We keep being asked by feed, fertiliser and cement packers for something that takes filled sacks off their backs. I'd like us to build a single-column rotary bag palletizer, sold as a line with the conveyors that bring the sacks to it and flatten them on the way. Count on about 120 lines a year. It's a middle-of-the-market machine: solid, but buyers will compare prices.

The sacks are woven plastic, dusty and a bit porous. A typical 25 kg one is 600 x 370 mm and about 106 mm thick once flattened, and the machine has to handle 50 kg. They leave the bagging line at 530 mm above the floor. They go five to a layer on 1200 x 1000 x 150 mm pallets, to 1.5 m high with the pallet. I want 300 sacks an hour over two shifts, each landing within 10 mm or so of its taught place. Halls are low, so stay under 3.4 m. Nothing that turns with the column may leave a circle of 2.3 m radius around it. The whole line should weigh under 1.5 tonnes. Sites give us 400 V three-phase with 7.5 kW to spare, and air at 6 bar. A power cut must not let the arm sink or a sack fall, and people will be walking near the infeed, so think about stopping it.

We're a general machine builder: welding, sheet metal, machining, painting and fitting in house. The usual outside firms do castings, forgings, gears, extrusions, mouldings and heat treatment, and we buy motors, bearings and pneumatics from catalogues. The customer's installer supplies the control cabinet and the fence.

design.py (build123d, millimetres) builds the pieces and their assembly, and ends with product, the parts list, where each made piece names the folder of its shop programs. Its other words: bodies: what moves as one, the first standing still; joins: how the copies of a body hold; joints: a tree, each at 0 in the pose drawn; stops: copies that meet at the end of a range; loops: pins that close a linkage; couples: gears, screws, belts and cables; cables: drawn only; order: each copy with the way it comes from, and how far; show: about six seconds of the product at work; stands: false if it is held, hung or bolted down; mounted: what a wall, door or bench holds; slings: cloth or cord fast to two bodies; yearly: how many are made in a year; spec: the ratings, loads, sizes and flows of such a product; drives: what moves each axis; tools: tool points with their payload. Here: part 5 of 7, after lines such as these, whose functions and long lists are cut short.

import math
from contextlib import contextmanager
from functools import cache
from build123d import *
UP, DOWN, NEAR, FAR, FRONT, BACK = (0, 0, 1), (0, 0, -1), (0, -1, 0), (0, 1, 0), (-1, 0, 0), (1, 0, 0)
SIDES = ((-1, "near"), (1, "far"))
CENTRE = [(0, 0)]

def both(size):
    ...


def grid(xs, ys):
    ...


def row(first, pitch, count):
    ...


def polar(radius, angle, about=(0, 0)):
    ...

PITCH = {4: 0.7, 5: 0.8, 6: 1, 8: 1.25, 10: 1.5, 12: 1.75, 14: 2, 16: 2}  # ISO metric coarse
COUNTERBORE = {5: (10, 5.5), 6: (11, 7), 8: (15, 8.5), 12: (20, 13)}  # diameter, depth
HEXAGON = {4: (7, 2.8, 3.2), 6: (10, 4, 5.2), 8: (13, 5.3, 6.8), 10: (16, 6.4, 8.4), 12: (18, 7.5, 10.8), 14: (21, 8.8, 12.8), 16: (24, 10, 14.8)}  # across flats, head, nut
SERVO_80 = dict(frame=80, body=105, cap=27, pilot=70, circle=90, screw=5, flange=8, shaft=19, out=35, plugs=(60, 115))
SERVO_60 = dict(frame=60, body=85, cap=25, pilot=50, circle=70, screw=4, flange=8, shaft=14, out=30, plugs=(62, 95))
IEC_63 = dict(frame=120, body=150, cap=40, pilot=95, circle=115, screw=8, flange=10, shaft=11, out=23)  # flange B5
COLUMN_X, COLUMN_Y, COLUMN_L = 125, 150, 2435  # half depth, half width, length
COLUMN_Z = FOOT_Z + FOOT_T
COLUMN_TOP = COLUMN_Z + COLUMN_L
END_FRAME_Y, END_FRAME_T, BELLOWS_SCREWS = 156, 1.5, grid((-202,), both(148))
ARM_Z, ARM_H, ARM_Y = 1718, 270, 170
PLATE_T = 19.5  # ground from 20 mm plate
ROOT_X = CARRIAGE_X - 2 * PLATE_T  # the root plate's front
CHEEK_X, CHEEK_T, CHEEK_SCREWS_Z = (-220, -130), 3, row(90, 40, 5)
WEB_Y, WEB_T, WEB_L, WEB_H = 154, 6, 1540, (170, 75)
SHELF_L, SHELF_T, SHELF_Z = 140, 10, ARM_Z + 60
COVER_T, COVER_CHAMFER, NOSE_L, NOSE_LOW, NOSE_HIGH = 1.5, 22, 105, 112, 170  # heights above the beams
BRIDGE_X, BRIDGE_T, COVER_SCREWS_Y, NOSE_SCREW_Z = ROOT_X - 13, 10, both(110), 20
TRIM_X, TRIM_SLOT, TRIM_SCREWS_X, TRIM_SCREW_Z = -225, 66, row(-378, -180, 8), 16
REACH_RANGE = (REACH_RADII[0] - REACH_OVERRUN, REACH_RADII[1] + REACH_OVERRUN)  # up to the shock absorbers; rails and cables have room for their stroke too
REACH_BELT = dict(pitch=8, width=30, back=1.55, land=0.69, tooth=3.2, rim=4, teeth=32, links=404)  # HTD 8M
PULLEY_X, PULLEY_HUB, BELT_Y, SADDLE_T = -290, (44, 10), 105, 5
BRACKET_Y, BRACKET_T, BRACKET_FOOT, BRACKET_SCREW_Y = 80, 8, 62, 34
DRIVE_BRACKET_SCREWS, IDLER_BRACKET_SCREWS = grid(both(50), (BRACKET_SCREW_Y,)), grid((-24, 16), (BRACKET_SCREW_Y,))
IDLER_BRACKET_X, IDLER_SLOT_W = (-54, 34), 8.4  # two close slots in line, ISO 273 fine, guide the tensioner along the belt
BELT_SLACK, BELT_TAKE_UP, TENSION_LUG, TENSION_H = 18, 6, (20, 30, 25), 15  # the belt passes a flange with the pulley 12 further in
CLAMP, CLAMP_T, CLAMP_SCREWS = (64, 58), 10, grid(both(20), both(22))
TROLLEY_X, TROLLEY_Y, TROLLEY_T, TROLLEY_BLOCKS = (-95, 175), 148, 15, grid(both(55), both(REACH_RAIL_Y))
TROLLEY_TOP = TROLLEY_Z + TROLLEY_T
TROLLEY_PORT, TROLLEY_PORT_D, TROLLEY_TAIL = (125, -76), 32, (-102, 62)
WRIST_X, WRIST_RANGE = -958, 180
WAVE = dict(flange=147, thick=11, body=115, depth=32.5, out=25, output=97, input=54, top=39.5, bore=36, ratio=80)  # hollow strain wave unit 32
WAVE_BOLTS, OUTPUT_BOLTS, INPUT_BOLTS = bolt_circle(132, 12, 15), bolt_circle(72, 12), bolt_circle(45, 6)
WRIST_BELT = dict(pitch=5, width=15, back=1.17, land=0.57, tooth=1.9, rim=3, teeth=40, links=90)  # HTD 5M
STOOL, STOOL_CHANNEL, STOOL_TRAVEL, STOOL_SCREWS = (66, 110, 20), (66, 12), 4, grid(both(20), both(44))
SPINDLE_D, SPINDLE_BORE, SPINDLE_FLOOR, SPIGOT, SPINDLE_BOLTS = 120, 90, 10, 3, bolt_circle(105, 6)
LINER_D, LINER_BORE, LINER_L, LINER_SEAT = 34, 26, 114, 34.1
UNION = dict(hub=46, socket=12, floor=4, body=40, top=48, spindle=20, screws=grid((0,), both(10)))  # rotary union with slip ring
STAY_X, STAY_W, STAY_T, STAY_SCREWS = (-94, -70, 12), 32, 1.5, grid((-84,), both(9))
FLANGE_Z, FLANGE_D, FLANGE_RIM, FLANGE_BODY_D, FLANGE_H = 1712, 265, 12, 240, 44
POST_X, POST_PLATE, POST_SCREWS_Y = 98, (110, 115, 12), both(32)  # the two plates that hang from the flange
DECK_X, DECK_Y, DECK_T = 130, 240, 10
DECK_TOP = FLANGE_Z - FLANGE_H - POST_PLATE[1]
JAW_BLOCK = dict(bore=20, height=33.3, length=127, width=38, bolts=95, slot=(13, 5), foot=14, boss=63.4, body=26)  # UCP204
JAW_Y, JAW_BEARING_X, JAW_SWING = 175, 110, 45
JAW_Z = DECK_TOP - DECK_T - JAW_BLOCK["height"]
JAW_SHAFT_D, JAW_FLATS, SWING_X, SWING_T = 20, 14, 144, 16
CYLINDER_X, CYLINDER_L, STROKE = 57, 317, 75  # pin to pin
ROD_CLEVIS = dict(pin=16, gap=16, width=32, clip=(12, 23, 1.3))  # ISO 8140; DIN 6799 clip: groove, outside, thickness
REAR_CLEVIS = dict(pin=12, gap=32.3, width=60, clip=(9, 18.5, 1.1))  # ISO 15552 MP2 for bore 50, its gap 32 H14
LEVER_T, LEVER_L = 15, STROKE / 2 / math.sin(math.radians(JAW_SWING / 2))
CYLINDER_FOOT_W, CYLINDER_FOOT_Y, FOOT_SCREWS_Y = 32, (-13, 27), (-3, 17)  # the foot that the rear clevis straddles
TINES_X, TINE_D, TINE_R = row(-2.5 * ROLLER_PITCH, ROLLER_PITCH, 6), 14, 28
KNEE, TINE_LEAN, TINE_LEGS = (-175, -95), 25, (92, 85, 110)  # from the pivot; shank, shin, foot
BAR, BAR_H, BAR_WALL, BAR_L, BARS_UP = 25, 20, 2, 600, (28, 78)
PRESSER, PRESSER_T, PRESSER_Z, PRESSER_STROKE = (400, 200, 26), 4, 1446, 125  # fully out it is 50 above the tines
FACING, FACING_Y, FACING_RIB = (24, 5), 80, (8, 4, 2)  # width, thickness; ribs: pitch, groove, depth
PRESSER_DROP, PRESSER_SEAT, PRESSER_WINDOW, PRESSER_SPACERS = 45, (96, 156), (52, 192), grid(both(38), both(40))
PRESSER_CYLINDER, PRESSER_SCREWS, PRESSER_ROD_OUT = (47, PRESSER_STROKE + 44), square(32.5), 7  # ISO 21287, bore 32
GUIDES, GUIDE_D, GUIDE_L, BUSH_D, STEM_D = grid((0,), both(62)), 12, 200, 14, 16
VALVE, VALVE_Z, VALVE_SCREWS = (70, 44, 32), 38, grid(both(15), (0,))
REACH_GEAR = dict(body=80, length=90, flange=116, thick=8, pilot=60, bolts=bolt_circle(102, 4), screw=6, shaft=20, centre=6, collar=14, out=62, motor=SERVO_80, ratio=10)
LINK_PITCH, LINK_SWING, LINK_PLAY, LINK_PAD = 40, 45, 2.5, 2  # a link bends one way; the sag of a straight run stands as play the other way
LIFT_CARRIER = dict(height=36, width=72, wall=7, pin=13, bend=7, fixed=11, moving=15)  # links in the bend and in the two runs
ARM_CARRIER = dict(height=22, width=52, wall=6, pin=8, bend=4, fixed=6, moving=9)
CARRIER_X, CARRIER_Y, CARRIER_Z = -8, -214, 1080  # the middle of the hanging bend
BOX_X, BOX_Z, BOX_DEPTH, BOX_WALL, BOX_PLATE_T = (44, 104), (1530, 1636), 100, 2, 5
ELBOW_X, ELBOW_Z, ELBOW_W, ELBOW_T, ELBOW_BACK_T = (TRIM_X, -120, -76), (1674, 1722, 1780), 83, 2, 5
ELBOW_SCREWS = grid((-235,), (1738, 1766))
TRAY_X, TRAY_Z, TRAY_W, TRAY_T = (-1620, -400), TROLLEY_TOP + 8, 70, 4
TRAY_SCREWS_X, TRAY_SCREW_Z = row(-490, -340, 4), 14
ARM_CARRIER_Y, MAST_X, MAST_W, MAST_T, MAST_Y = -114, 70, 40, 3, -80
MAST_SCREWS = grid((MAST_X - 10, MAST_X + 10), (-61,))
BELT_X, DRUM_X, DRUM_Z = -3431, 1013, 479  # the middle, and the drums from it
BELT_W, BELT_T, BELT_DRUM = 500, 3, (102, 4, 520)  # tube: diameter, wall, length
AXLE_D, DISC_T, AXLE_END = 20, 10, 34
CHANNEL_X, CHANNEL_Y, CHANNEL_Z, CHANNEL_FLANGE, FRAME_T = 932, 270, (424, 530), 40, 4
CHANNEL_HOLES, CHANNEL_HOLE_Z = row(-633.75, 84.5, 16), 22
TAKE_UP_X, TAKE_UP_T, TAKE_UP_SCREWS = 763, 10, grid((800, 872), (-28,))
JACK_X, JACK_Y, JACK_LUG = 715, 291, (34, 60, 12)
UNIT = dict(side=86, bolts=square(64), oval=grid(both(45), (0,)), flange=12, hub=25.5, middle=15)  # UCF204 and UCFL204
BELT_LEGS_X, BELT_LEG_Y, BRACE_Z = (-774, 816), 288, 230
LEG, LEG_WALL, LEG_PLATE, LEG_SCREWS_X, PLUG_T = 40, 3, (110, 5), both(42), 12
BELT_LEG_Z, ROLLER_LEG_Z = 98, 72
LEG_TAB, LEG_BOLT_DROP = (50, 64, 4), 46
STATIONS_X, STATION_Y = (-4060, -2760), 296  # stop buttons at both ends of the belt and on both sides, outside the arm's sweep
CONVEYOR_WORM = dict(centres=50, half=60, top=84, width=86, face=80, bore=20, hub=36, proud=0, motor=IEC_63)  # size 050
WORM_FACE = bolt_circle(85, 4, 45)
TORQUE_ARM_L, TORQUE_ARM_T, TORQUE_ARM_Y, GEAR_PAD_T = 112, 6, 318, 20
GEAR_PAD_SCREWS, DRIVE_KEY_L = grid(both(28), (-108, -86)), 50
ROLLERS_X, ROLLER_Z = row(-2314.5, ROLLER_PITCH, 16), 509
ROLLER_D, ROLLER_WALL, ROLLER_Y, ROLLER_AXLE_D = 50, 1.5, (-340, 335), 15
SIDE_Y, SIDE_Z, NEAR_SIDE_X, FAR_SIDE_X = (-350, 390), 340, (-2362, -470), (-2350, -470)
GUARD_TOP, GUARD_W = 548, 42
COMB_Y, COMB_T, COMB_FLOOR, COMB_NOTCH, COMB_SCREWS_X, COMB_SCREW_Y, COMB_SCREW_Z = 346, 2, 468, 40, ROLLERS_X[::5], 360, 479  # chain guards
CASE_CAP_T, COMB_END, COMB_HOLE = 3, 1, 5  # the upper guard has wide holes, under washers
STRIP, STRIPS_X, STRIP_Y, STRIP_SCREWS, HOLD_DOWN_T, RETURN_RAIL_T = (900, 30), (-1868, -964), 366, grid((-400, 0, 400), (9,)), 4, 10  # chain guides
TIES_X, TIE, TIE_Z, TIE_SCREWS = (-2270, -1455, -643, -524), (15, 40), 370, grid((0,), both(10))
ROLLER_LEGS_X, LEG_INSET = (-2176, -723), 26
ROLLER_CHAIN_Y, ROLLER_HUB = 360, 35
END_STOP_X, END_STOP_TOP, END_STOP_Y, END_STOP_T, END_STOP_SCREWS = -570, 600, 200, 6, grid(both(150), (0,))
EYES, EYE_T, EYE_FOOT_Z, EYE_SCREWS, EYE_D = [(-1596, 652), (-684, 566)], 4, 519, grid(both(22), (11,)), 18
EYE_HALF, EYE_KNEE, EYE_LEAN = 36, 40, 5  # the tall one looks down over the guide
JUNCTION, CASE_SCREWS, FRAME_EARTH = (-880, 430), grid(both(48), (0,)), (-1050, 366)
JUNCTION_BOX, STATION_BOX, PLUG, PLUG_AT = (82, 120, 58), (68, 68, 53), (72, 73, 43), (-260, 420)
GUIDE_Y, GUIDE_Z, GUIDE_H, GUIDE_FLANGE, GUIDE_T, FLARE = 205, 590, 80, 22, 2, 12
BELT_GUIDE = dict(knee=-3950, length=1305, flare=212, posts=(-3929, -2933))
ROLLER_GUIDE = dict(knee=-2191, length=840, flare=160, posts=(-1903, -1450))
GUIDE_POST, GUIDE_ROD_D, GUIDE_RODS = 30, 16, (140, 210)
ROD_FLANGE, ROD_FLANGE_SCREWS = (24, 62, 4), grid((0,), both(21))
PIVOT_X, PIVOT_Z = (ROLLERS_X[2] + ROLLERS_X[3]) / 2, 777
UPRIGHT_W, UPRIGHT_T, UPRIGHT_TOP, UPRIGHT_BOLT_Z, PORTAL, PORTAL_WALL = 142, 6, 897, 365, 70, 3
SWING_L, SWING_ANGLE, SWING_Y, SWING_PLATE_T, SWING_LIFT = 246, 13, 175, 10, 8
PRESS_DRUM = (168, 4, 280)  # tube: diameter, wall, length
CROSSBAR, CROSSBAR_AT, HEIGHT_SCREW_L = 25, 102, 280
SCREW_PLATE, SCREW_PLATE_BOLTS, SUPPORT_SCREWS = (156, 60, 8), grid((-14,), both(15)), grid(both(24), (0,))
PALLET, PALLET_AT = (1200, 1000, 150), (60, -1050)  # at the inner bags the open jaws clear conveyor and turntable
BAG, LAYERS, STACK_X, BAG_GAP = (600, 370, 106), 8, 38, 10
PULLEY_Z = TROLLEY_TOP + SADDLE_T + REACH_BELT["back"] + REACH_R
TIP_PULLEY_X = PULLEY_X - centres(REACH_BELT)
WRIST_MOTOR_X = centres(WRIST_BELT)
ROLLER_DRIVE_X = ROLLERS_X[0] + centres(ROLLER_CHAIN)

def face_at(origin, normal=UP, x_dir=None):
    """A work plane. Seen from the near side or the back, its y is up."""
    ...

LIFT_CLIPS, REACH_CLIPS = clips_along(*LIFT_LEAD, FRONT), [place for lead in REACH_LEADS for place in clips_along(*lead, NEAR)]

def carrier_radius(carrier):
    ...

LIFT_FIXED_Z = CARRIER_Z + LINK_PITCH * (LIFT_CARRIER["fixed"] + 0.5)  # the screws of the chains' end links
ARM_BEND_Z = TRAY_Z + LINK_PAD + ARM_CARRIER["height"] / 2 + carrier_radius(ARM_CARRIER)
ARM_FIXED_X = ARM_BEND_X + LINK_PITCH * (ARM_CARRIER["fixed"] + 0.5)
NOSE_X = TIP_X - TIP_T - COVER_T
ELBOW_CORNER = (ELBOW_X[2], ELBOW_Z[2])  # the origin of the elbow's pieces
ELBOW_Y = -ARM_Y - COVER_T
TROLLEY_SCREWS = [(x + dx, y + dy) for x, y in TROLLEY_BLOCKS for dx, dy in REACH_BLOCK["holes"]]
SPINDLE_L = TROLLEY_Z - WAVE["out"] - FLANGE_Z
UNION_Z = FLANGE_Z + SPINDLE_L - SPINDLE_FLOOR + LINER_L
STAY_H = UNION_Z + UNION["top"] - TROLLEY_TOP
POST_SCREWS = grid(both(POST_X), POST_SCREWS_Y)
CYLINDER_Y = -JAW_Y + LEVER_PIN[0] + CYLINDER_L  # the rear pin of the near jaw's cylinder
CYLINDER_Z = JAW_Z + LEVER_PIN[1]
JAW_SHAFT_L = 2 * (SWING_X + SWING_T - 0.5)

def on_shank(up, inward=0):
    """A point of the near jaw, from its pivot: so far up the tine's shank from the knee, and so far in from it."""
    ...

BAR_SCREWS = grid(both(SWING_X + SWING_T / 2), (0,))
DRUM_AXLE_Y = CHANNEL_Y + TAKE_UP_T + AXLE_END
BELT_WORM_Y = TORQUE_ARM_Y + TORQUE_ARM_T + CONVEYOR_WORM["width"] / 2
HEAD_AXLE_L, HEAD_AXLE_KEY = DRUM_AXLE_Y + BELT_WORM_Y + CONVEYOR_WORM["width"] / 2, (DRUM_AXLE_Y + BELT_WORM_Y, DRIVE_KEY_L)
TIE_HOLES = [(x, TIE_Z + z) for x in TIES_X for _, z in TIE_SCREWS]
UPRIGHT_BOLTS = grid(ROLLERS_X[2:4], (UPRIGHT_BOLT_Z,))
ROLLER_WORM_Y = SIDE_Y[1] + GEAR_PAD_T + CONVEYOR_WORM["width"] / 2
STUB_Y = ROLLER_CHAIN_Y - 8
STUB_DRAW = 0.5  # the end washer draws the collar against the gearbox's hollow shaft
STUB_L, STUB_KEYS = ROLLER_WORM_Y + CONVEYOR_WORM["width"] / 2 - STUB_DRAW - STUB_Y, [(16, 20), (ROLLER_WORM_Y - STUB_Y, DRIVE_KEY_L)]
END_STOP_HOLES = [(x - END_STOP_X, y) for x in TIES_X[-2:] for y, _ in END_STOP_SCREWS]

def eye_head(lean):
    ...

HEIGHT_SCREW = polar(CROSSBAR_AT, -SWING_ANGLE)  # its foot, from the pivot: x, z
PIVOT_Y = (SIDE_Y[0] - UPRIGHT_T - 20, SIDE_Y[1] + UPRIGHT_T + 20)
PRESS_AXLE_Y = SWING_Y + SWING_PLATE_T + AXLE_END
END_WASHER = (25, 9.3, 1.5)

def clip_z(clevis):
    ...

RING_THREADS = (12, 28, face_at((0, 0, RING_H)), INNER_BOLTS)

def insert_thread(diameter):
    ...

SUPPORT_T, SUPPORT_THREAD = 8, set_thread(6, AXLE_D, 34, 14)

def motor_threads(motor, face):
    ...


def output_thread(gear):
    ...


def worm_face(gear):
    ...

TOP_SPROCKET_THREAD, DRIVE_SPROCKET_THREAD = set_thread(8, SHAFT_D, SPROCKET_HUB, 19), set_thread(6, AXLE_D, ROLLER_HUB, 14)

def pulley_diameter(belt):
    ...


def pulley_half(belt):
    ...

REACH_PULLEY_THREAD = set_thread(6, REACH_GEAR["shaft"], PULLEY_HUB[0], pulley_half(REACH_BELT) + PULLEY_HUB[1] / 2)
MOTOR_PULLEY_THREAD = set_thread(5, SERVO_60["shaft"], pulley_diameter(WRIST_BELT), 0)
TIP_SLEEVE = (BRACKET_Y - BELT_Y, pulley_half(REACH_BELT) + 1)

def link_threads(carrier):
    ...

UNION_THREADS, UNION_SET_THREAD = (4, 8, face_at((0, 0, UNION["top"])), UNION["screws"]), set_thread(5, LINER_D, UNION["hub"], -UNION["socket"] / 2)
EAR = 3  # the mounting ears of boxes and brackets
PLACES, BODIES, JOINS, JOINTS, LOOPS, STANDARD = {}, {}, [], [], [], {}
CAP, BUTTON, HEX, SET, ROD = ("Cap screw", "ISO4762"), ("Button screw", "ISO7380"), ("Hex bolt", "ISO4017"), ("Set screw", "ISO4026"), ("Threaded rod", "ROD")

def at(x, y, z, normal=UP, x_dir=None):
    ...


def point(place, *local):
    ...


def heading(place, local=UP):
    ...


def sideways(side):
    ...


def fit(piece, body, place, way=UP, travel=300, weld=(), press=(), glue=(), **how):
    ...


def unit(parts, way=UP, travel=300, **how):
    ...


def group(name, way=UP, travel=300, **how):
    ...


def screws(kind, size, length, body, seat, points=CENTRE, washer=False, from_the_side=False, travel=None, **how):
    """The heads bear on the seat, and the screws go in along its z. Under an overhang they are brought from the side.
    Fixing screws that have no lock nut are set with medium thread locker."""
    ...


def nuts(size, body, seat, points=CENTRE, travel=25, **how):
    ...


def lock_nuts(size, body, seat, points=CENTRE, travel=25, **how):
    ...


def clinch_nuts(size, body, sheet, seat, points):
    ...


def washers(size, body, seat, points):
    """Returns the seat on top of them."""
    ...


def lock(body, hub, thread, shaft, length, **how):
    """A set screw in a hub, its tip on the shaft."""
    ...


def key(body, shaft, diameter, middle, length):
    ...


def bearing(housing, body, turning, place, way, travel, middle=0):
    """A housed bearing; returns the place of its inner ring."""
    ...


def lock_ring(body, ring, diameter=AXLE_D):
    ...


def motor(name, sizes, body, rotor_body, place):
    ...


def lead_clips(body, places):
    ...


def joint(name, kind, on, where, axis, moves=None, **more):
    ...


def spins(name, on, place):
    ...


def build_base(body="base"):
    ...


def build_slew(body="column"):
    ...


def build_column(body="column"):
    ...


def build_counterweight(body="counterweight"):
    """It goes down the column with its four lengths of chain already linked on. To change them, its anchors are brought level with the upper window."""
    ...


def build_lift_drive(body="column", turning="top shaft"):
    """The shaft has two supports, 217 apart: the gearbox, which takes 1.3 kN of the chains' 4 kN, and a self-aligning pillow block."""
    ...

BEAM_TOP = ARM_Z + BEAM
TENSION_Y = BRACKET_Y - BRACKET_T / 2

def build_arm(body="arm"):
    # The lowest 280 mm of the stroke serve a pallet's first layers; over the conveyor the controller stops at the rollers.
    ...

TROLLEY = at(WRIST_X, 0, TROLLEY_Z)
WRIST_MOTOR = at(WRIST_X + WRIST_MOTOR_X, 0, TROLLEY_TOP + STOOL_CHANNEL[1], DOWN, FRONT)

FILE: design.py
def build_trolley(body="trolley"):
    joint("reach", "slide", "arm", TROLLEY.position, FRONT, body, range=[radius + WRIST_X for radius in REACH_RANGE])
    joint("wrist", "hinge", body, TROLLEY.position, UP, "gripper", range=list(both(WRIST_RANGE)))  # kept by the controller, which also holds the gripper square to the arm near the column
    pulley, top = TROLLEY * Pos(0, 0, WAVE["top"] + pulley_half(WRIST_BELT)), TROLLEY * Pos(0, 0, TROLLEY_T)
    with group(body):
        fit("Trolley plate", body, TROLLEY)
        fit("Trolley grommet", body, TROLLEY * Pos(*TROLLEY_PORT))
        unit([("Wave housing", body, TROLLEY), ("Flexspline", "gripper", TROLLEY), ("Wave generator", "wave generator", TROLLEY)], DOWN, 80)
        screws(CAP, 5, 25, body, TROLLEY * at(0, 0, -WAVE["thick"], DOWN), WAVE_BOLTS)
        fit("Wave pulley", "wave generator", pulley)
        screws(CAP, 4, 25, "wave generator", pulley * Pos(0, 0, pulley_half(WRIST_BELT)), INPUT_BOLTS)
        with group("wrist spindle", DOWN, 150):
            spindle = fit("Wrist spindle", "gripper", at(WRIST_X, 0, FLANGE_Z))
            fit("Cable liner", "gripper", at(WRIST_X, 0, FLANGE_Z + SPINDLE_L - SPINDLE_FLOOR), glue=[spindle])
        screws(CAP, 5, 16, "gripper", at(WRIST_X, 0, FLANGE_Z + SPINDLE_L - SPINDLE_FLOOR, DOWN), OUTPUT_BOLTS)
        with group("wrist drive"):
            fit("Motor stool", body, top * Pos(WRIST_MOTOR_X, 0))
            motor("Wrist", SERVO_60, body, "wrist rotor", WRIST_MOTOR)
            hub = pulley * at(WRIST_MOTOR_X, 0, 0, UP, FRONT)
            fit("Motor pulley", "wrist rotor", hub)
            lock("wrist rotor", hub, MOTOR_PULLEY_THREAD, SERVO_60["shaft"], 20)
        screws(CAP, 6, 35, body, top * Pos(WRIST_MOTOR_X, 0, STOOL[2]), STOOL_SCREWS)
        fit("Wrist belt", body, pulley, in_place="wound")  # an endless belt, laid round the motor's pulley and slid down onto the other, which has no flanges
        union = at(WRIST_X, 0, UNION_Z)
        unit([("Union body", body, union), ("Union rotor", "gripper", union)], UP, 40)
        lock("gripper", union, UNION_SET_THREAD, LINER_D, 6)
        fit("Union stay", body, top)
        screws(CAP, 5, 12, body, top * Pos(0, 0, STAY_T), STAY_SCREWS)
        screws(CAP, 4, 8, body, top * Pos(0, 0, STAY_H + STAY_T), UNION["screws"])
    screws(CAP, 5, 16, body, top * Pos(0, 0, -COUNTERBORE[5][1]), TROLLEY_SCREWS)
    spins("wave generator", body, pulley)
    spins("wrist rotor", body, hub)


REACH_REDUCER = at(PULLEY_X, BRACKET_Y - BRACKET_T, PULLEY_Z, NEAR, DOWN)
REACH_MOTOR = REACH_REDUCER * Pos(0, 0, REACH_GEAR["length"]) * Rot(0, 0, -90)


def build_reach_drive(body="arm"):
    lead_clips(body, REACH_CLIPS)  # once the trolley has gone down past the web
    hub, idler = at(PULLEY_X, BELT_Y, PULLEY_Z, FAR, DOWN), at(TIP_PULLEY_X, BELT_Y, PULLEY_Z, FAR)
    with group("reach drive", path=[[-15, 0, 0], [0, 0, 300]]):
        fit("Reach bracket", body, at(PULLEY_X, 0, SHELF_Z))
        unit([("Reach reducer", body, REACH_REDUCER), ("Reach reducer output", "reach pulley", REACH_REDUCER), ("Reach reducer input", "reach rotor", REACH_MOTOR)], NEAR, 100)
        screws(CAP, 6, 16, body, REACH_REDUCER * Pos(0, 0, REACH_GEAR["thick"]), REACH_GEAR["bolts"])
        motor("Reach", SERVO_80, body, "reach rotor", REACH_MOTOR)
        fit("Reach pulley", "reach pulley", hub, FAR, 80)
        lock("reach pulley", hub, REACH_PULLEY_THREAD, REACH_GEAR["shaft"], 10)
    screws(CAP, 10, 20, body, at(PULLEY_X, 0, SHELF_Z + BRACKET_T), DRIVE_BRACKET_SCREWS, travel=250)
    with group("belt tensioner"):
        fit("Tensioner bracket", body, at(TIP_PULLEY_X, 0, SHELF_Z))
        unit([("Pulley sleeve", body, idler), ("Tip pulley", "tip pulley", idler)], FAR, 60)
        screws(CAP, 12, 70, body, idler * Pos(0, 0, TIP_SLEEVE[1]))
        lock_nuts(12, body, at(TIP_PULLEY_X, BRACKET_Y - BRACKET_T, PULLEY_Z, NEAR))
    screws(CAP, 8, 20, body, at(TIP_PULLEY_X, 0, SHELF_Z + BRACKET_T), IDLER_BRACKET_SCREWS, washer=True)
    fit("Belt saddle", "trolley", at(WRIST_X, BELT_Y, TROLLEY_TOP))
    fit("Reach belt", body, idler, in_place="wound")  # an endless belt, laid over the flanges while the tensioner is slid right in
    screws(SET, 8, 50, body, at(TIP_PULLEY_X + IDLER_BRACKET_X[1] + 50, TENSION_Y, SHELF_Z + TENSION_H, BACK))
    clamp = at(WRIST_X, BELT_Y, PULLEY_Z - pulley_diameter(REACH_BELT) / 2)
    fit("Belt clamp", "trolley", clamp, path=[[-200, 0, 0], [0, -100, 0], [0, 0, 200]])
    screws(CAP, 6, 30, "trolley", clamp * Pos(0, 0, CLAMP_T), CLAMP_SCREWS)
    spins("reach pulley", body, hub)
    spins("reach rotor", body, at(*REACH_MOTOR.position, FAR))
    spins("tip pulley", body, idler)


DECK = at(WRIST_X, 0, DECK_TOP)
VALVES = [DECK * Rot(0, 0, turn) * at(POST_X + POST_PLATE[2] / 2, 0, VALVE_Z, BACK) for turn in (0, 180)]
JAW_SIDES = [(name, Pos(WRIST_X, 0) * Rot(0, 0, 90 + 90 * side)) for side, name in SIDES]  # the far jaw is the near one, turned round
BARREL = at(-CYLINDER_X, CYLINDER_Y, CYLINDER_Z, NEAR)


def clevis_pin(pin, clip, clevis, body, middle):
    seat = middle * Pos(0, 0, clevis["width"] / 2)
    fit(pin, body, seat, heading(seat), clevis["width"] + 13)
    fit(clip, body, seat * Pos(0, 0, clip_z(clevis)), UP, 30)


def build_jaw(name, side):
    body, pivot = f"{name} jaw", side * at(0, -JAW_Y, JAW_Z, BACK)
    with group(body, heading(pivot, (*polar(-1, 90 - JAW_SWING / 2), 0))):
        shaft = fit("Jaw shaft", body, pivot * Pos(0, 0, -JAW_SHAFT_L / 2))
        fit("Jaw lever", body, pivot * Pos(0, 0, -CYLINDER_X - LEVER_T / 2) * Rot(0, 0, 90 - JAW_SWING / 2), heading(pivot, DOWN), weld=[shaft])
        for end in (-1, 1):
            way = heading(pivot, (0, 0, end))
            lock_ring(body, bearing("Jaw pillow block", "gripper", body, pivot * at(0, 0, end * JAW_BEARING_X, (0, 0, end), (-end, 0, 0)), way, 100))
            fit("Swing arm", body, pivot * Pos(0, 0, end * (SWING_X + SWING_T / 2) - SWING_T / 2), way, 40)
            outside = pivot * at(0, 0, end * (SWING_X + SWING_T), (0, 0, end))
            fit("End washer", body, outside, way, 20)
            screws(CAP, 6, 16, body, outside * Pos(0, 0, END_WASHER[2]))
            screws(SET, 6, 16, body, pivot * at(JAW_FLATS / 2 + 16, 0, end * (SWING_X + SWING_T / 2), BACK))
        shank = (*polar(1, 90 - TINE_LEAN), 0)
        bars = [pivot * at(*on_shank(up), 0, shank, UP) for up in BARS_UP]
        with group(f"{name} rake", heading(bars[0], NEAR), 150):
            rails = [fit("Tine bar", body, bar) for bar in bars[:1]]
            for x in TINES_X:
                fit("Tine collar", body, bars[0] * at(x, 0, -BAR_H / 2, DOWN), heading(bars[0], DOWN), 30, weld=rails)
            tines = [fit("Tine", body, pivot * Pos(*KNEE, x), heading(bars[0], DOWN), 120, weld=rails) for x in TINES_X]
            fit("Tine bar", body, bars[1], heading(bars[1]), 60, weld=tines)
        for bar in bars:
            screws(CAP, 6, 16, body, bar * at(0, BAR / 2 - BAR_WALL, 0, NEAR), BAR_SCREWS, travel=45)
    bolts = grid(both(JAW_BEARING_X), both(JAW_BLOCK["bolts"] / 2))
    screws(HEX, 10, 40, "gripper", side * at(0, -JAW_Y, DECK_TOP), bolts, washer=True)
    lock_nuts(10, "gripper", washers(10, "gripper", side * at(0, -JAW_Y, DECK_TOP - DECK_T - JAW_BLOCK["foot"], DOWN), bolts), bolts)
    joint(body, "hinge", "gripper", pivot.position, heading(pivot), range=[0, JAW_SWING])


def build_jaw_cylinder(name, side):
    barrel = side * BARREL
    rear, front = (barrel * at(0, 0, z, FRONT, NEAR) for z in (0, CYLINDER_L))
    unit([("Jaw cylinder", f"{name} cylinder", barrel), ("Jaw piston", f"{name} piston", barrel)])
    clevis_pin("Rear pin", "Rear clip", REAR_CLEVIS, f"{name} cylinder", rear)
    clevis_pin("Clevis pin", "E clip", ROD_CLEVIS, f"{name} piston", front)
    joint(f"{name} cylinder", "hinge", "gripper", rear.position, heading(rear), range=[-3, 3])
    joint(f"{name} piston", "slide", f"{name} cylinder", front.position, heading(barrel), range=[0, STROKE])
    LOOPS.append({"between": [f"{name} piston", f"{name} jaw"], "at": point(front, 0, 0), "axis": heading(front)})


def build_gripper(body="gripper"):
    under, seat = DECK * at(0, 0, -DECK_T, DOWN), DECK * Pos(0, 0, -PRESSER_DROP)
    with group("gripper head", DOWN, 100):
        fit("Gripper flange", body, at(WRIST_X, 0, FLANGE_Z - FLANGE_H))
        for piece, valve in zip(("Jaw valves", "Presser valve"), VALVES):
            fit("Gripper post", body, valve * Pos(0, -VALVE_Z, -POST_PLATE[2]), DOWN)
            fit(piece, body, valve, heading(valve), 60)
            screws(CAP, 4, 40, body, valve * Pos(0, 0, VALVE[2]), VALVE_SCREWS)
        screws(CAP, 6, 50, body, at(WRIST_X, 0, FLANGE_Z - COUNTERBORE[6][1]), POST_SCREWS)
    screws(CAP, 6, 25, body, at(WRIST_X, 0, FLANGE_Z - FLANGE_RIM, DOWN), SPINDLE_BOLTS)
    with group(body, DOWN):
        fit("Gripper deck", body, DECK * Pos(0, 0, -DECK_T))
        with group("presser cylinder", DOWN, 200):
            plate = fit("Presser seat", body, seat * Pos(0, 0, -DECK_T))
            for hole in GUIDES:
                fit("Guide bush", body, seat * Pos(*hole), press=[plate])
            unit([("Presser cylinder", body, seat), ("Presser piston", "presser", seat)])
            screws(CAP, 6, 25, body, seat * at(0, 0, -DECK_T, DOWN), PRESSER_SCREWS)
            for hole in PRESSER_SPACERS:
                fit("Presser spacer", body, seat * Pos(*hole))
        screws(CAP, 6, 55, body, DECK, PRESSER_SPACERS)
        for _, side in JAW_SIDES:
            fit("Cylinder foot", body, side * at(-CYLINDER_X, CYLINDER_Y, CYLINDER_Z))
            screws(CAP, 8, 25, body, side * at(-CYLINDER_X, CYLINDER_Y, DECK_TOP - DECK_T, DOWN, FRONT), grid((0,), FOOT_SCREWS_Y))
        for jaw in JAW_SIDES:
            build_jaw(*jaw)
            build_jaw_cylinder(*jaw)
    screws(CAP, 6, 25, body, under, POST_SCREWS)
    plate = at(WRIST_X, 0, PRESSER_Z + PRESSER_T)
    screws(ROD, 8, 20, "presser", seat * at(0, 0, -PRESSER_ROD_OUT - 10, DOWN))
    fit("Presser stem", "presser", plate, DOWN)
    for hole in GUIDES:
        fit("Presser guide", "presser", plate * Pos(*hole), DOWN)
    faced = fit("Presser plate", "presser", at(WRIST_X, 0, PRESSER_Z), DOWN)
    for y in both(FACING_Y):
        fit("Presser facing", "presser", at(WRIST_X, y, PRESSER_Z, DOWN), DOWN, glue=[faced])
    screws(BUTTON, 6, 16, "presser", at(WRIST_X, 0, PRESSER_Z, DOWN), GUIDES + CENTRE)
    joint("presser", "slide", body, DECK.position, DOWN, range=[0, PRESSER_STROKE])


def link_turns(carrier, rolled=0):
    """How far each pin of a cable chain is bent, once so many links have rolled onto the fixed run."""
    turn, first = 180 / carrier["bend"], carrier["fixed"] + rolled
    pins = carrier["fixed"] + carrier["bend"] + carrier["moving"] + 1
    return [turn if first < k < first + carrier["bend"] else turn / 2 if k in (first, first + carrier["bend"]) else 0 for k in range(pins)]


def link_places(carrier, start):
    places = [start]
    for turn in link_turns(carrier):
        places.append(places[-1] * Pos(LINK_PITCH, 0) * Rot(0, 0, turn))
    return places


LIFT_LINKS = link_places(LIFT_CARRIER, at(CARRIER_X + carrier_radius(LIFT_CARRIER), CARRIER_Y, LIFT_FIXED_Z + LINK_PITCH / 2, FAR, DOWN))
ARM_LINKS = link_places(ARM_CARRIER, at(ARM_FIXED_X + LINK_PITCH / 2, ARM_CARRIER_Y, ARM_BEND_Z - carrier_radius(ARM_CARRIER), FAR, FRONT))


def link_bodies(name, places, fixed, moving):
    return [fixed, *[f"{name} link {k}" for k in range(1, len(places) - 1)], moving]


LIFT_LINK_BODIES, ARM_LINK_BODIES = link_bodies("lift", LIFT_LINKS, "column", "arm"), link_bodies("arm", ARM_LINKS, "arm", "trolley")


def clip_link(piece, body, place, pins=()):
    unit([(piece, body, place), *[("Link pin", body, place * pin) for pin in pins]], in_place="opened")  # its side plates spring apart and snap over the last link's pins


def build_carrier(carrier, places, bodies, middle, last, pins=()):
    """The links after the fixed one."""
    for body, place in zip(bodies[1:], places[1:]):
        clip_link(last if place is places[-1] else middle, body, place, pins)
    for on, body, place, turn in zip(bodies, bodies[1:-1], places[1:], link_turns(carrier)):
        joint(body, "hinge", on, place.position, heading(place), range=[round(-turn - LINK_PLAY, 2), round(LINK_SWING + LINK_PLAY - turn, 2)], limp=True)
    LOOPS.append({"between": bodies[-2:], "at": point(places[-1], 0, 0), "axis": heading(places[-1])})


def link_screws(carrier, body, link, wall, length):
    _, _, face, points = link_threads(carrier)
    screws(CAP, 4, length, body, link * face.location * Pos(0, 0, wall), points)


def build_covers(body="arm"):
    fit("Chain tray", body, at(TRAY_X[1], -WEB_Y, TRAY_Z))
    screws(BUTTON, 5, 10, body, at(0, TRAY_T - WEB_Y, TRAY_Z + TRAY_SCREW_Z, FAR), grid(TRAY_SCREWS_X, (0,)))
    clip_link("Arm foot link", body, ARM_LINKS[0])
    screws(CAP, 4, 30, body, ARM_LINKS[0] * at(LINK_PITCH / 2, ARM_CARRIER["height"] / 2, 0, FAR), link_threads(ARM_CARRIER)[3])
    build_carrier(ARM_CARRIER, ARM_LINKS, ARM_LINK_BODIES, "Arm link", "Arm end link")
    fit("Chain mast", "trolley", at(WRIST_X + MAST_X, 0, TROLLEY_TOP))
    screws(CAP, 5, 16, "trolley", at(WRIST_X, 0, TROLLEY_TOP + MAST_T), MAST_SCREWS)
    link_screws(ARM_CARRIER, "trolley", ARM_LINKS[-1], MAST_T, 12)
    for side, name in SIDES:
        fit(f"{name.title()} under cover", body, at(TRIM_X, 0, ARM_Z), sideways(side), 150)
        screws(BUTTON, 6, 8, body, at(0, side * (ARM_Y + COVER_T), ARM_Z + TRIM_SCREW_Z, sideways(side)), grid(TRIM_SCREWS_X, (0,)))
    with group("cable elbow", NEAR, 100):
        corner = at(ELBOW_CORNER[0], ELBOW_Y, ELBOW_CORNER[1], NEAR)
        back = fit("Elbow back", body, corner)
        strips = [fit(piece, body, corner * Pos(0, 0, ELBOW_BACK_T), NEAR, weld=[back]) for piece in ("Elbow crown", "Elbow throat")]
        fit("Elbow face", body, corner * Pos(0, 0, ELBOW_W - ELBOW_T), NEAR, weld=strips)
    screws(BUTTON, 5, 12, body, at(0, ELBOW_Y - ELBOW_BACK_T, 0, NEAR), ELBOW_SCREWS)
    pins = [at(0, 0, way[2] * LIFT_CARRIER["width"] / 2, way) for way in (UP, DOWN)]
    clip_link("Lift end link", "column", LIFT_LINKS[0], pins)
    build_carrier(LIFT_CARRIER, LIFT_LINKS, LIFT_LINK_BODIES, "Lift link", "Lift end link", pins)
    for owner, link, wall in (("column", LIFT_LINKS[0], BOX_X[1]), (body, LIFT_LINKS[-1], ELBOW_X[1])):
        link_screws(LIFT_CARRIER, owner, link, abs(wall - link.position.X) - LIFT_CARRIER["height"] / 2 - LINK_PAD, 10)
    with group("arm cover"):
        cover = fit("Arm cover", body, at(NOSE_X, 0, BEAM_TOP))
        fit("Cover nose", body, at(NOSE_X, 0, BEAM_TOP), FRONT, weld=[cover])
    screws(BUTTON, 5, 10, body, at(BRIDGE_X, 0, ARM_Z + ARM_H), grid((0,), COVER_SCREWS_Y))
    screws(BUTTON, 5, 10, body, at(NOSE_X, 0, BEAM_TOP + NOSE_SCREW_Z, FRONT), grid(COVER_SCREWS_Y, (0,)))
    for side in (-1, 1):
        fit("Carriage cheek", body, at(ROOT_X + PLATE_T / 2, side * (ARM_Y + CHEEK_T / 2) + CHEEK_T / 2, ARM_Z, NEAR), sideways(side), 100)
        screws(BUTTON, 6, 12, body, at(ROOT_X + PLATE_T / 2, side * (ARM_Y + CHEEK_T), ARM_Z, sideways(side), UP), grid(CHEEK_SCREWS_Z, (0,)))
    for name, (below, low), (above, high) in (("Lower", ("column", COLUMN_Z), (body, ARM_Z)), ("Upper", (body, ARM_Z + ARM_H), ("column", COLUMN_TOP))):
        fit(f"{name} bellows", "column", at(-COLUMN_X, 0, low), FRONT, 100)
        screws(BUTTON, 5, 8, below, at(0, 0, low + END_FRAME_T), BELLOWS_SCREWS)
        screws(BUTTON, 5, 8, above, at(0, 0, high - END_FRAME_T, DOWN), BELLOWS_SCREWS)


def build_leg(piece, x, y, foot_z, top_z, braces=()):
    side = math.copysign(1, y)
    leg = fit(piece, "base", at(x, y, foot_z + PLUG_T, UP, (-side, 0, 0)), sideways(side), weld=braces)
    plate = fit("Leg plate", "base", at(x, y, top_z - LEG_PLATE[1]), weld=[leg])
    if braces:
        tab = at(x, y + side * LEG / 2, top_z, sideways(side), (-side, 0, 0))
        fit("Leg sleeve", "base", tab * Pos(0, -LEG_BOLT_DROP, LEG_WALL - LEG), sideways(side), 60, weld=[leg])
        fit("Leg tab", "base", tab, sideways(side), weld=[plate])
        screws(HEX, 8, 55, "base", tab * Pos(0, -LEG_BOLT_DROP, LEG_TAB[2]))
        lock_nuts(8, "base", tab * at(0, -LEG_BOLT_DROP, -LEG, DOWN))
    fit("Leg plug", "base", at(x, y, foot_z), DOWN, weld=[leg])
    with group(f"foot of {leg.lower()}", DOWN, 80):
        fit("Levelling foot", "base", at(x, y, 0))
        nuts(16, "base", at(x, y, foot_z - HEXAGON[16][2]), travel=90)


def leg_screws(x, y, top_z, open_side):
    lock_nuts(8, "base", at(x, y, top_z + FRAME_T), grid(LEG_SCREWS_X, (0,)), path=[[0, math.copysign(40, open_side), 0]])
    screws(HEX, 8, 20, "base", at(x, y, top_z - LEG_PLATE[1], DOWN), grid(LEG_SCREWS_X, (0,)))


def build_drum(body, pieces, drum, middle, start):
    """A tube with an end disc welded into each end, on its axle."""
    shell = fit(pieces[0], body, middle * Pos(0, 0, -drum[2] / 2))
    discs = [fit(pieces[1], body, middle * at(0, 0, way[2] * (drum[2] / 2 - DISC_T), way), heading(middle, way), 40, weld=[shell]) for way in (UP, DOWN)]
    fit(pieces[2], body, middle * Pos(0, 0, -start), heading(middle), 800, weld=discs)


def flange_unit(housing, body, turning, place, points):
    ring = bearing(housing, body, turning, place, heading(place), 260, UNIT["middle"])
    screws(HEX, 10, 25, body, place * Pos(0, 0, UNIT["flange"]), points, washer=True)
    return ring

def gear_motor(name, place, turning, motor_place):
    rotor_body = f"{name.lower()} rotor"
    unit([(f"{name} gearbox", "base", place), (f"{name} worm wheel", turning, place), (f"{name} worm", rotor_body, motor_place)])
    motor("Conveyor", IEC_63, "base", rotor_body, motor_place)
    spins(rotor_body, "base", motor_place)


def build_guides(name, guide, rods):
    for (side, side_name), rod in zip(SIDES, rods):
        with group(f"{side_name} {name.lower()}", path=[[0, -side * (GUIDE_RODS[rod] + 10), 0], [0, 0, 20]]):
            fit(name, "base", at(guide["knee"], side * GUIDE_Y, GUIDE_Z, (0, 0, side)))
            for x in guide["posts"]:
                back = at(x, side * (GUIDE_Y + GUIDE_T), GUIDE_Z, sideways(side))
                flange = fit("Rod flange", "base", back, sideways(side))
                fit(("Short guide rod", "Long guide rod")[rod], "base", back * Pos(0, 0, ROD_FLANGE[2]), sideways(side), weld=[flange])
                screws(BUTTON, 6, 16, "base", back * at(0, 0, -GUIDE_T, DOWN), ROD_FLANGE_SCREWS)
                lock_nuts(6, "base", back * Pos(0, 0, ROD_FLANGE[2]), ROD_FLANGE_SCREWS)


def clamp_guides(guide, ys):
    for x in guide["posts"]:
        screws(HEX, 6, 12, "base", at(x + GUIDE_ROD_D / 2 + 12, 0, GUIDE_Z, BACK), grid(ys, (0,)))


def earth_stud(place):
    screws(HEX, 8, 16, "base", place, washer=True)
    lock_nuts(8, "base", place * at(0, 0, -FRAME_T, DOWN), travel=80)


def wall_unit(parts, place):
    unit([(part, "base", place) for part in parts], heading(place), 50)
    screws(CAP, 4, 8, "base", place * Pos(0, 0, EAR), CASE_SCREWS)


BELT_EARTH = (BELT_X + CHANNEL_HOLES[-1], CHANNEL_Y, CHANNEL_Z[0] + CHANNEL_HOLE_Z)
BELT_GEARBOX = at(BELT_X + DRUM_X, BELT_WORM_Y, DRUM_Z, NEAR, UP)
BELT_MOTOR = BELT_GEARBOX * worm_face(CONVEYOR_WORM).location * Rot(0, 0, -90)
STATIONS = [at(x, y, CHANNEL_Z[1]) for y in (STATION_Y, -STATION_Y) for x in STATIONS_X]  # the far side's two, then the near side's
STATION_LINK = [(STATIONS_X[1] + STATION_BOX[0] / 2 - 1, CHANNEL_Z[1] + 20), *[(BELT_X + BELT_LEGS_X[1] - LEG / 2 - 4, z) for z in (CHANNEL_Z[1] + 20, BRACE_Z)]]  # x and z of the lead that crosses beside the head trestle's brace


def build_belt_conveyor(body="base"):
    bed = fit("Slider bed", body, at(BELT_X, 0, CHANNEL_Z[1]))
    for side in (-1, 1):
        channel = fit("Belt channel", body, at(BELT_X, side * CHANNEL_Y, CHANNEL_Z[0], UP, (side, 0, 0)), sideways(side), weld=[bed])
        for x in both(JACK_X + JACK_LUG[2] / 2):
            fit("Jack lug", body, at(BELT_X + x - JACK_LUG[2] / 2, side * CHANNEL_Y, DRUM_Z, BACK, sideways(side)), sideways(side), weld=[channel])
        for x in BELT_GUIDE["posts"]:
            fit("Belt guide post", body, at(x, side * BELT_LEG_Y, GUIDE_Z), weld=[channel])
        for x, z in TAKE_UP_SCREWS:
            for end in (-1, 1):
                fit("Weld nut", body, at(BELT_X + end * x, side * (CHANNEL_Y - FRAME_T), DRUM_Z + z, sideways(-side)), sideways(-side), 30, weld=[channel])
    earth_stud(at(*BELT_EARTH, FAR))
    for end, name, x in zip((-1, 1), ("tail", "head"), BELT_LEGS_X):
        with group(f"{name} trestle", DOWN, 50):
            brace = fit("Leg brace", body, at(BELT_X + x, LEG / 2 - BELT_LEG_Y, BRACE_Z, FAR))
            for y in both(BELT_LEG_Y):
                build_leg("Belt leg", BELT_X + x, y, BELT_LEG_Z, CHANNEL_Z[0], [brace])
        for y in both(BELT_LEG_Y):
            leg_screws(BELT_X + x, y, CHANNEL_Z[0], y)
        drum, middle = f"{name} drum", at(BELT_X + end * DRUM_X, 0, DRUM_Z, FAR, UP)
        with group(drum, (end, 0, 0)):
            build_drum(drum, ("Drum shell", "Drum disc", f"{name.title()} axle"), BELT_DRUM, middle, DRUM_AXLE_Y)
            for side in (-1, 1):
                out = sideways(side)
                with group(f"{name} take-up {side + 2}", out, 150):
                    plate = fit("Take up plate", body, at(BELT_X + end * DRUM_X, side * (CHANNEL_Y + TAKE_UP_T / 2) + end * TAKE_UP_T / 2, DRUM_Z, sideways(-end), (end, 0, 0)))
                    fit("Thrust lug", body, at(BELT_X + end * TAKE_UP_X, side * (CHANNEL_Y + TAKE_UP_T), DRUM_Z, (end, 0, 0), out), out, weld=[plate])
                lock_ring(drum, flange_unit("Square flange unit", body, drum, at(BELT_X + end * DRUM_X, side * (CHANNEL_Y + TAKE_UP_T), DRUM_Z, out), UNIT["bolts"]))
        for side in (-1, 1):
            for x, z in TAKE_UP_SCREWS:
                screws(HEX, 8, 25, body, at(BELT_X + end * x, side * (CHANNEL_Y + TAKE_UP_T), DRUM_Z + z, sideways(side)), washer=True)
            with group(f"{name} jack screw {side + 2}", (-end, 0, 0), 60):
                screws(HEX, 12, 80, body, at(BELT_X + end * (TAKE_UP_X - 80), side * JACK_Y, DRUM_Z, (-end, 0, 0)))
                nuts(12, body, at(BELT_X + end * (JACK_X - HEXAGON[12][2]), side * JACK_Y, DRUM_Z, (end, 0, 0)), travel=70)
        spins(drum, body, middle)
    fit("Conveyor belt", body, at(BELT_X - DRUM_X, 0, DRUM_Z, NEAR), in_place="threaded")
    key(drum, middle * Pos(0, 0, -DRUM_AXLE_Y), AXLE_D, *HEAD_AXLE_KEY)
    arm = at(BELT_X + DRUM_X, TORQUE_ARM_Y, DRUM_Z, FAR, FRONT)
    with group("belt drive", FAR, 150):
        gear_motor("Belt", BELT_GEARBOX, drum, BELT_MOTOR)
        fit("Torque arm", body, arm, NEAR, 50)
        screws(BUTTON, 8, 16, body, arm * at(0, 0, 0, DOWN), WORM_FACE)
    fit("Torque spacer", body, arm * at(TORQUE_ARM_L, 0, 0, DOWN), path=[[-50, 0, 0], [0, 100, 0]])
    screws(HEX, 8, 55, body, arm * Pos(TORQUE_ARM_L, 0, TORQUE_ARM_T), washer=True)
    build_guides("Belt guide", BELT_GUIDE, (0, 0))
    clamp_guides(BELT_GUIDE, both(BELT_LEG_Y))
    for place in STATIONS:
        wall_unit(["Stop station", "Stop button"], place)


ROLLER_GEARBOX = at(ROLLER_DRIVE_X, ROLLER_WORM_Y, ROLLER_Z, FAR)
ROLLER_MOTOR = ROLLER_GEARBOX * worm_face(CONVEYOR_WORM).location * Rot(0, 0, 180)
EYE_BRACKETS = [at(x, SIDE_Y[1], EYE_FOOT_Z, FAR, FRONT) for x, _ in EYES]
PHOTOCELLS = [place * eye_head(lean) * Pos(0, z - EYE_FOOT_Z, EYE_T) for place, (_, z), lean in zip(EYE_BRACKETS, EYES, (EYE_LEAN, 0))]
JUNCTION_PLACE = at(JUNCTION[0], SIDE_Y[1], JUNCTION[1], FAR, FRONT)


def side_screws(kind, size, length, side, points, out=0):
    """Screws from outside through a side plate; the points are x and z."""
    screws(kind, size, length, "base", at(0, SIDE_Y[side > 0] + side * out, 0, sideways(side), (-side, 0, 0)), [(-side * x, z) for x, z in points])


def chain_strips(piece, thickness, z, way, wall, length):
    """Screwed to a wall of the chain's case, with the nuts beside the chain."""
    for x in STRIPS_X:
        face = at(x, STRIP_Y, z, way, (way[2], 0, 0))
        fit(piece, "base", face, way, 50)
        screws(CAP, 4, length, "base", face * at(0, 0, -wall, DOWN, FRONT), STRIP_SCREWS)
        lock_nuts(4, "base", face * Pos(0, 0, thickness), STRIP_SCREWS)


def build_roller_conveyor(body="base"):
    inner = (SIDE_Y[0] + FRAME_T, SIDE_Y[1] - FRAME_T)
    far = fit("Drive side", body, at(ROLLERS_X[0], SIDE_Y[1], SIDE_Z))
    posts_y = (inner[0] + GUIDE_POST / 2, SIDE_Y[1] + GUIDE_POST / 2)
    for x in ROLLER_GUIDE["posts"]:
        fit("Roller guide post", body, at(x, posts_y[1], GUIDE_Z), FAR, weld=[far])
    for x, way in zip((FAR_SIDE_X[0] - CASE_CAP_T, FAR_SIDE_X[1]), (FRONT, BACK)):
        fit("Chain case cap", body, at(x, SIDE_Y[1], GUARD_TOP, BACK), way, weld=[far])
    chain_strips("Hold down strip", HOLD_DOWN_T, GUARD_TOP - FRAME_T, DOWN, FRAME_T, 16)
    for x in TIES_X:
        fit("Cross tie", body, at(x, inner[1], TIE_Z, NEAR), NEAR, 100)
    side_screws(BUTTON, 6, 16, 1, TIE_HOLES)
    for k, x in enumerate(ROLLERS_X, 1):
        roller = f"roller {k}"
        with group(roller, NEAR, 100):
            shell = fit("Roller tube", roller, at(x, ROLLER_Y[0], ROLLER_Z, FAR))
            for piece, y, way in zip(("Bearing head", "Sprocket head"), ROLLER_Y, (NEAR, FAR)):
                fit(piece, roller, at(x, y, ROLLER_Z, way), way, 40, press=[shell])
            fit("Roller axle", body, at(x, inner[0], ROLLER_Z, FAR), FAR, 800)
        spins(roller, body, at(x, 0, ROLLER_Z, FAR))
    with group("near side", NEAR, 100):
        near = fit("Notched side", body, at(ROLLERS_X[0], SIDE_Y[0], SIDE_Z))
        for x in ROLLER_GUIDE["posts"]:
            fit("Roller guide post", body, at(x, posts_y[0], GUIDE_Z), FAR, weld=[near])
    side_screws(BUTTON, 6, 16, -1, TIE_HOLES)
    for side, y in zip((-1, 1), SIDE_Y):
        side_screws(BUTTON, 8, 16, side, grid(ROLLERS_X[:2] + ROLLERS_X[4:], (ROLLER_Z,)))
        for k, x in enumerate(ROLLER_LEGS_X):
            with group(f"roller leg {side + k + 2}", DOWN, 50):
                build_leg("Roller leg", x, y - side * LEG_INSET, ROLLER_LEG_Z, SIDE_Z)
            leg_screws(x, y - side * LEG_INSET, SIDE_Z, -side)
    with group("roller drive", FAR, 100):
        gear_motor("Roller", ROLLER_GEARBOX, "roller drive", ROLLER_MOTOR)
        pad = at(ROLLER_DRIVE_X, SIDE_Y[1] + GEAR_PAD_T, ROLLER_Z, NEAR)
        fit("Gear pad", body, pad, NEAR, 50)
        screws(CAP, 8, 20, body, pad * Pos(0, 0, GEAR_PAD_T - COUNTERBORE[8][1]), WORM_FACE)
        with group("drive stub", NEAR, 150):
            stub = at(ROLLER_DRIVE_X, STUB_Y, ROLLER_Z, FAR)
            fit("Drive stub", "roller drive", stub)
            for seat in STUB_KEYS:
                key("roller drive", stub, AXLE_D, *seat)
        fit("End washer", "roller drive", stub * Pos(0, 0, STUB_L + STUB_DRAW), FAR, 20)
        screws(CAP, 6, 12, "roller drive", stub * Pos(0, 0, STUB_L + STUB_DRAW + END_WASHER[2]))
    screws(HEX, 8, 20, body, pad * Pos(0, 0, GEAR_PAD_T + FRAME_T), GEAR_PAD_SCREWS, washer=True)
    hub = at(ROLLER_DRIVE_X, ROLLER_CHAIN_Y, ROLLER_Z, FAR)
    fit("Drive sprocket", "roller drive", hub, NEAR, 60)
    lock("roller drive", hub, DRIVE_SPROCKET_THREAD, AXLE_D, 6, travel=60)
    spins("roller drive", body, hub)
    fit("Roller chain", body, at(ROLLERS_X[0], ROLLER_CHAIN_Y, ROLLER_Z, NEAR), in_place="threaded")
    comb = at(ROLLERS_X[0], COMB_Y, ROLLER_Z)
    with group("lower chain guard", path=[[0, 0, -35], [0, -60, 0], [2000, 0, 0]]):
        guard = fit("Lower chain guard", body, comb)
        clinch_nuts(4, body, guard, at(0, inner[1] - COMB_T, COMB_SCREW_Z, NEAR), grid(COMB_SCREWS_X, (0,)))
        chain_strips("Return rail", RETURN_RAIL_T, COMB_FLOOR, UP, COMB_T, 20)
    side_screws(CAP, 4, 8, 1, grid(COMB_SCREWS_X, (COMB_SCREW_Z,)))
    fit("Upper chain guard", body, comb, UP, 60)
    screws(CAP, 4, 6, body, at(0, COMB_SCREW_Y, GUARD_TOP + COMB_T), grid(COMB_SCREWS_X, (0,)), washer=True)
    stop = at(END_STOP_X, 0, TIE_Z + TIE[1] / 2)
    with group("end stop", BACK, 400):
        foot = fit("End stop foot", body, stop)
        fit("End stop", body, stop * at(0, 0, END_STOP_T, BACK), weld=[foot])
    screws(HEX, 8, 16, body, stop * Pos(0, 0, END_STOP_T), END_STOP_HOLES, travel=200)
    earth_stud(at(FRAME_EARTH[0], SIDE_Y[1], FRAME_EARTH[1], FAR))
    build_guides("Roller guide", ROLLER_GUIDE, (0, 1))
    clamp_guides(ROLLER_GUIDE, posts_y)
    for piece, place, cell in zip(("Tall eye bracket", "Short eye bracket"), EYE_BRACKETS, PHOTOCELLS):
        fit(piece, body, place, FAR, 50)
        screws(CAP, 4, 8, body, place * Pos(0, 0, EYE_T), EYE_SCREWS)
        fit("Photocell", body, cell, heading(cell), 50)
    wall_unit(["Junction box"], JUNCTION_PLACE)


def build_flattener(body="flattener"):
    pivot, rings = at(PIVOT_X, 0, PIVOT_Z, NEAR), []
    frame, foot = pivot * Rot(0, 0, -SWING_ANGLE), pivot * Pos(*HEIGHT_SCREW)
    with group("portal", UP, 600):
        beam = fit("Portal beam", "base", at(PIVOT_X, SIDE_Y[0], UPRIGHT_TOP - PORTAL / 2, FAR))
        for side, y in ((-1, SIDE_Y[0]), (1, SIDE_Y[1] + UPRIGHT_T)):
            fit("Upright", "base", pivot * Pos(0, 0, -y), sideways(side), weld=[beam])
        for x, y in SCREW_PLATE_BOLTS:
            fit("Portal sleeve", "base", at(PIVOT_X + x, y, UPRIGHT_TOP - PORTAL + PORTAL_WALL), weld=[beam])
        fit("Screw plate", "base", at(PIVOT_X, 0, UPRIGHT_TOP))
        screws(HEX, 8, 90, "base", at(PIVOT_X, 0, UPRIGHT_TOP + SCREW_PLATE[2]), SCREW_PLATE_BOLTS)
        lock_nuts(8, "base", at(PIVOT_X, 0, UPRIGHT_TOP - PORTAL, DOWN), SCREW_PLATE_BOLTS)
    for side, y in zip((-1, 1), SIDE_Y):
        side_screws(HEX, 8, 20, side, UPRIGHT_BOLTS, UPRIGHT_T)
        lock_nuts(8, "base", at(0, y - side * FRAME_T, UPRIGHT_BOLT_Z, sideways(-side)), grid(ROLLERS_X[2:4], (0,)), path=[[0, -side * 80, 0], [0, 0, -100]])
        side_screws(HEX, 8, 25, side, grid(ROLLERS_X[2:4], (ROLLER_Z,)), UPRIGHT_T)
    with group(body, BACK, 500):
        build_drum("flattener drum", ("Flattener shell", "Flattener disc", "Flattener axle"), PRESS_DRUM, frame * Pos(SWING_L, 0), PRESS_AXLE_Y)
        for way in (UP, DOWN):
            face = frame * at(0, 0, way[2] * SWING_Y, way)
            fit("Flattener arm", body, face, heading(face), 100)
            lock_ring("flattener drum", flange_unit("Square flange unit", body, "flattener drum", face * Pos(SWING_L, 0, SWING_PLATE_T), UNIT["bolts"]))
            rings.append(flange_unit("Oval flange unit", body, "base", face * at(0, 0, SWING_PLATE_T, UP, (-way[2], 0, 0)), UNIT["oval"]))
        fit("Crossbar", body, foot)
        for way in (UP, DOWN):
            screws(HEX, 10, 25, body, foot * at(0, 0, way[2] * (SWING_Y + SWING_PLATE_T), way))
    fit("Pivot axle", "base", at(PIVOT_X, PIVOT_Y[0], PIVOT_Z, FAR), NEAR, 850)
    for ring in rings:
        lock_ring("base", ring)
    for side, y in zip((-1, 1), SIDE_Y):
        support = at(PIVOT_X, y + side * UPRIGHT_T, PIVOT_Z, sideways(side))
        fit("Shaft support", "base", support, sideways(side), 40)
        screws(CAP, 6, 14, "base", support * Pos(0, 0, SUPPORT_T), SUPPORT_SCREWS)
        lock("base", support, SUPPORT_THREAD, AXLE_D, 6)
    x, _, z = foot.position
    rest = UPRIGHT_TOP + SCREW_PLATE[2]
    nuts(12, body, at(x, 0, z + CROSSBAR / 2))
    screws(ROD, 12, HEIGHT_SCREW_L, body, at(x, 0, z - CROSSBAR / 2 + HEIGHT_SCREW_L))
    for z in (rest, rest + HEXAGON[12][2]):
        nuts(12, body, at(x, 0, z), travel=130)
    joint(body, "hinge", "base", pivot.position, NEAR, range=[0, SWING_LIFT], holds_by="load")
    spins("flattener drum", body, frame * Pos(SWING_L, 0))


def build_stack(body="base"):
    """Five bags a layer, turned round from layer to layer."""
    length, width, height = BAG
    under = [fit("Pallet", body, at(*PALLET_AT, 0))] * 5
    for layer in range(LAYERS):
        middle = at(STACK_X, PALLET_AT[1], PALLET[2] + (layer + 0.5) * height) * Rot(0, 0, 180 * layer)
        across = [("White bag", middle * at(x, -(width + BAG_GAP) / 2, 0, UP, FAR)) for x in row(width / 2 - length, length - width / 2, 3)]
        along = [("Red bag", middle * at(x, (length + BAG_GAP) / 2, 0)) for x in both((length + BAG_GAP) / 2)]
        bags = [fit(piece, body, place, UP, 150) for piece, place in across + along]
        JOINS.extend([bags[k], lower, "rests"] for k, below in enumerate(((2, 4), (1, 3, 4), (0, 3), (1, 2), (0, 1))) for lower in sorted({under[j] for j in below}))
        under = bags


PLUG_PLACE = at(*PLUG_AT, PLUG[2] / 2)

for build in (build_base, build_slew, build_column, build_counterweight, build_lift_drive, build_arm, build_trolley, build_reach_drive, build_covers, build_gripper):
    build()
with group("pick-up conveyor", FRONT):
    build_roller_conveyor()
    build_flattener()
with group("belt conveyor", FRONT):
    build_belt_conveyor()
fit("Conveyor plug", "base", PLUG_PLACE, FAR)
build_stack()


# ======== Pieces

ORANGE, BLUE, CREAM, GREY, BLACK, SILVER = "#f8641c paint", "#1560e8 paint", "#ece9d0 paint", "#b9bbb8 paint", "#1b1b1d paint", "#d5d7d8 paint"
STEEL, SHEET, STRUCTURAL, C45, STAINLESS, ALUMINIUM = "mild steel S235", "steel DC01", "structural steel S355", "steel C45", "stainless steel 304", "aluminium 6061-T6"

MADE = [
    (STEEL, ORANGE, ["Base plate", "Base drum", "Base rib", "Ring seat", "Switch post", "Socket plate", "Socket lid", "Turntable", "Foot flange", "Gusset", "Lift rail pad", "Head ear", "Lifting lug", "Stop block",
                     "Head plate", "Carriage cheek", "Upright", "Portal beam", "Portal sleeve", "Screw plate", "Flattener arm", "Crossbar", "Tall eye bracket", "Short eye bracket"]),
    (STRUCTURAL, ORANGE, ["Column", "Stop post", "Stop rib", "Striker"]),
    (SHEET, ORANGE, ["Gear skirt", "Gear hatch", "Sprocket hood", "Arm cover", "Cover nose", "Belt guide", "Roller guide"]),
    (STEEL, "zinc steel", ["Short guide rod", "Long guide rod", "Rod flange"]),
    (STRUCTURAL, BLUE, ["Near beam", "Far beam", "Arm web", "Carriage plate", "Root plate", "Chain anchor", "Equaliser"]),
    (STEEL, BLUE, ["Tip plate", "Root shelf", "Tip shelf", "Cover bridge", "Chain box", "Chain box plate", "Elbow back", "Weight yoke", "Weight hanger", "Equaliser stop", "Reach rail pad", "Absorber block", "Tension lug"]),
    (SHEET, BLUE, ["Near under cover", "Far under cover", "Elbow face", "Elbow crown", "Elbow throat", "Chain box lid"]),
    ("galvanised steel DX51D", "zinc steel", ["Cable shield", "Lower chain guard"]),
    (STEEL, "zinc steel", ["Pinion cap", "Idler fork", "Draw lug", "Chain tray", "Chain mast", "Reach bracket", "Tensioner bracket", "Jaw lever", "Cylinder foot", "Torque arm", "Torque spacer",
                           "End stop", "End stop foot", "Roller axle", "Drum shell", "Drum disc", "Tail axle", "Head axle"]),
    (STRUCTURAL, "zinc steel", ["Jaw shaft", "Roller tube"]),
    (STEEL, GREY, ["Weight slab", "Flattener shell", "Flattener axle"]),
    (STEEL, CREAM, ["Belt channel", "Take up plate", "Jack lug", "Thrust lug", "Belt leg", "Roller leg", "Leg brace", "Leg plate", "Leg plug", "Belt guide post", "Roller guide post", "Notched side",
                    "Drive side", "Chain case cap", "Gear pad", "Cross tie", "Flattener disc", "Leg tab", "Leg sleeve"]),
    (SHEET, CREAM, ["Slider bed", "Upper chain guard"]),
    (C45, "steel", ["Top shaft", "Idler axle", "Equaliser bush", "Drive stub", "Pivot axle"]),
    ("alloy steel 42CrMo4", "steel", ["Slew pinion"]),
    (ALUMINIUM, "aluminium", ["Bearing riser", "Belt saddle", "Trolley plate", "Motor stool", "Wrist spindle", "Cable liner", "Gripper flange", "Gripper post", "Gripper deck", "Presser stem",
                              "Presser seat", "Presser spacer"]),
    (STAINLESS, "stainless steel", ["Swing arm", "Tine bar", "Tine", "Tine collar", "Presser plate", "Presser guide", "Bearing shim", "Union stay"]),
    ("acetal (POM)", "white plastic", ["Weight shoe", "Hold down strip", "Return rail"]),
]


def thread(size, depth, plane, points, male=False, pitch=None):
    return [{"male": male, "d": size, "pitch": pitch or PITCH[size], "from": point(plane.location, x, y), "to": point(plane.location, x, y, -depth)} for x, y in points]


def bought(name, *parts):
    """Each part: piece, material, finish, grams, and its threads if it has any."""
    return {piece: {"bought": name, "material": material, "finish": finish, "grams": grams, **({"threads": [t for each in threads for t in thread(*each)]} if threads else {})}
            for piece, material, finish, grams, *threads in parts}


def servo(name, rating, case, rotor):
    return bought(f"AC servo motor {rating}, 23-bit multi-turn absolute encoder", (f"{name} motor", "aluminium", BLACK, case), (f"{name} rotor", "steel", "steel", rotor))


def planetary(name, gear, rating, case, output, sun):
    return bought(f"planetary reducer {gear['body']} mm, {gear['ratio']}:1, {rating}",
                  (f"{name} reducer", "steel", SILVER, case, motor_threads(gear["motor"], face_at((0, 0, gear["length"])))),
                  (f"{name} reducer output", "steel", "steel", output, output_thread(gear)), (f"{name} reducer input", "steel", "steel", sun))


def housed(piece, name, diameter, housing, ring):
    return bought(name, (piece, "cast iron", "#33383a paint", housing), (f"{piece} ring", "steel", "steel", ring, insert_thread(diameter)))


BOUGHT = [
    bought("four-point ball slewing ring, 400 race, module 5, 100 external teeth, sealed, with dowel holes and grease ports in its face", ("Ring gear", "steel", "blackened steel", 22800), ("Inner ring", "steel", "blackened steel", 19400, RING_THREADS)),
    servo("Slew", "130 flange, 400 V 2.3 kW 6 A, 15 Nm, 1500 rpm, spring-applied brake 24 V 20 Nm", 12400, 3600),
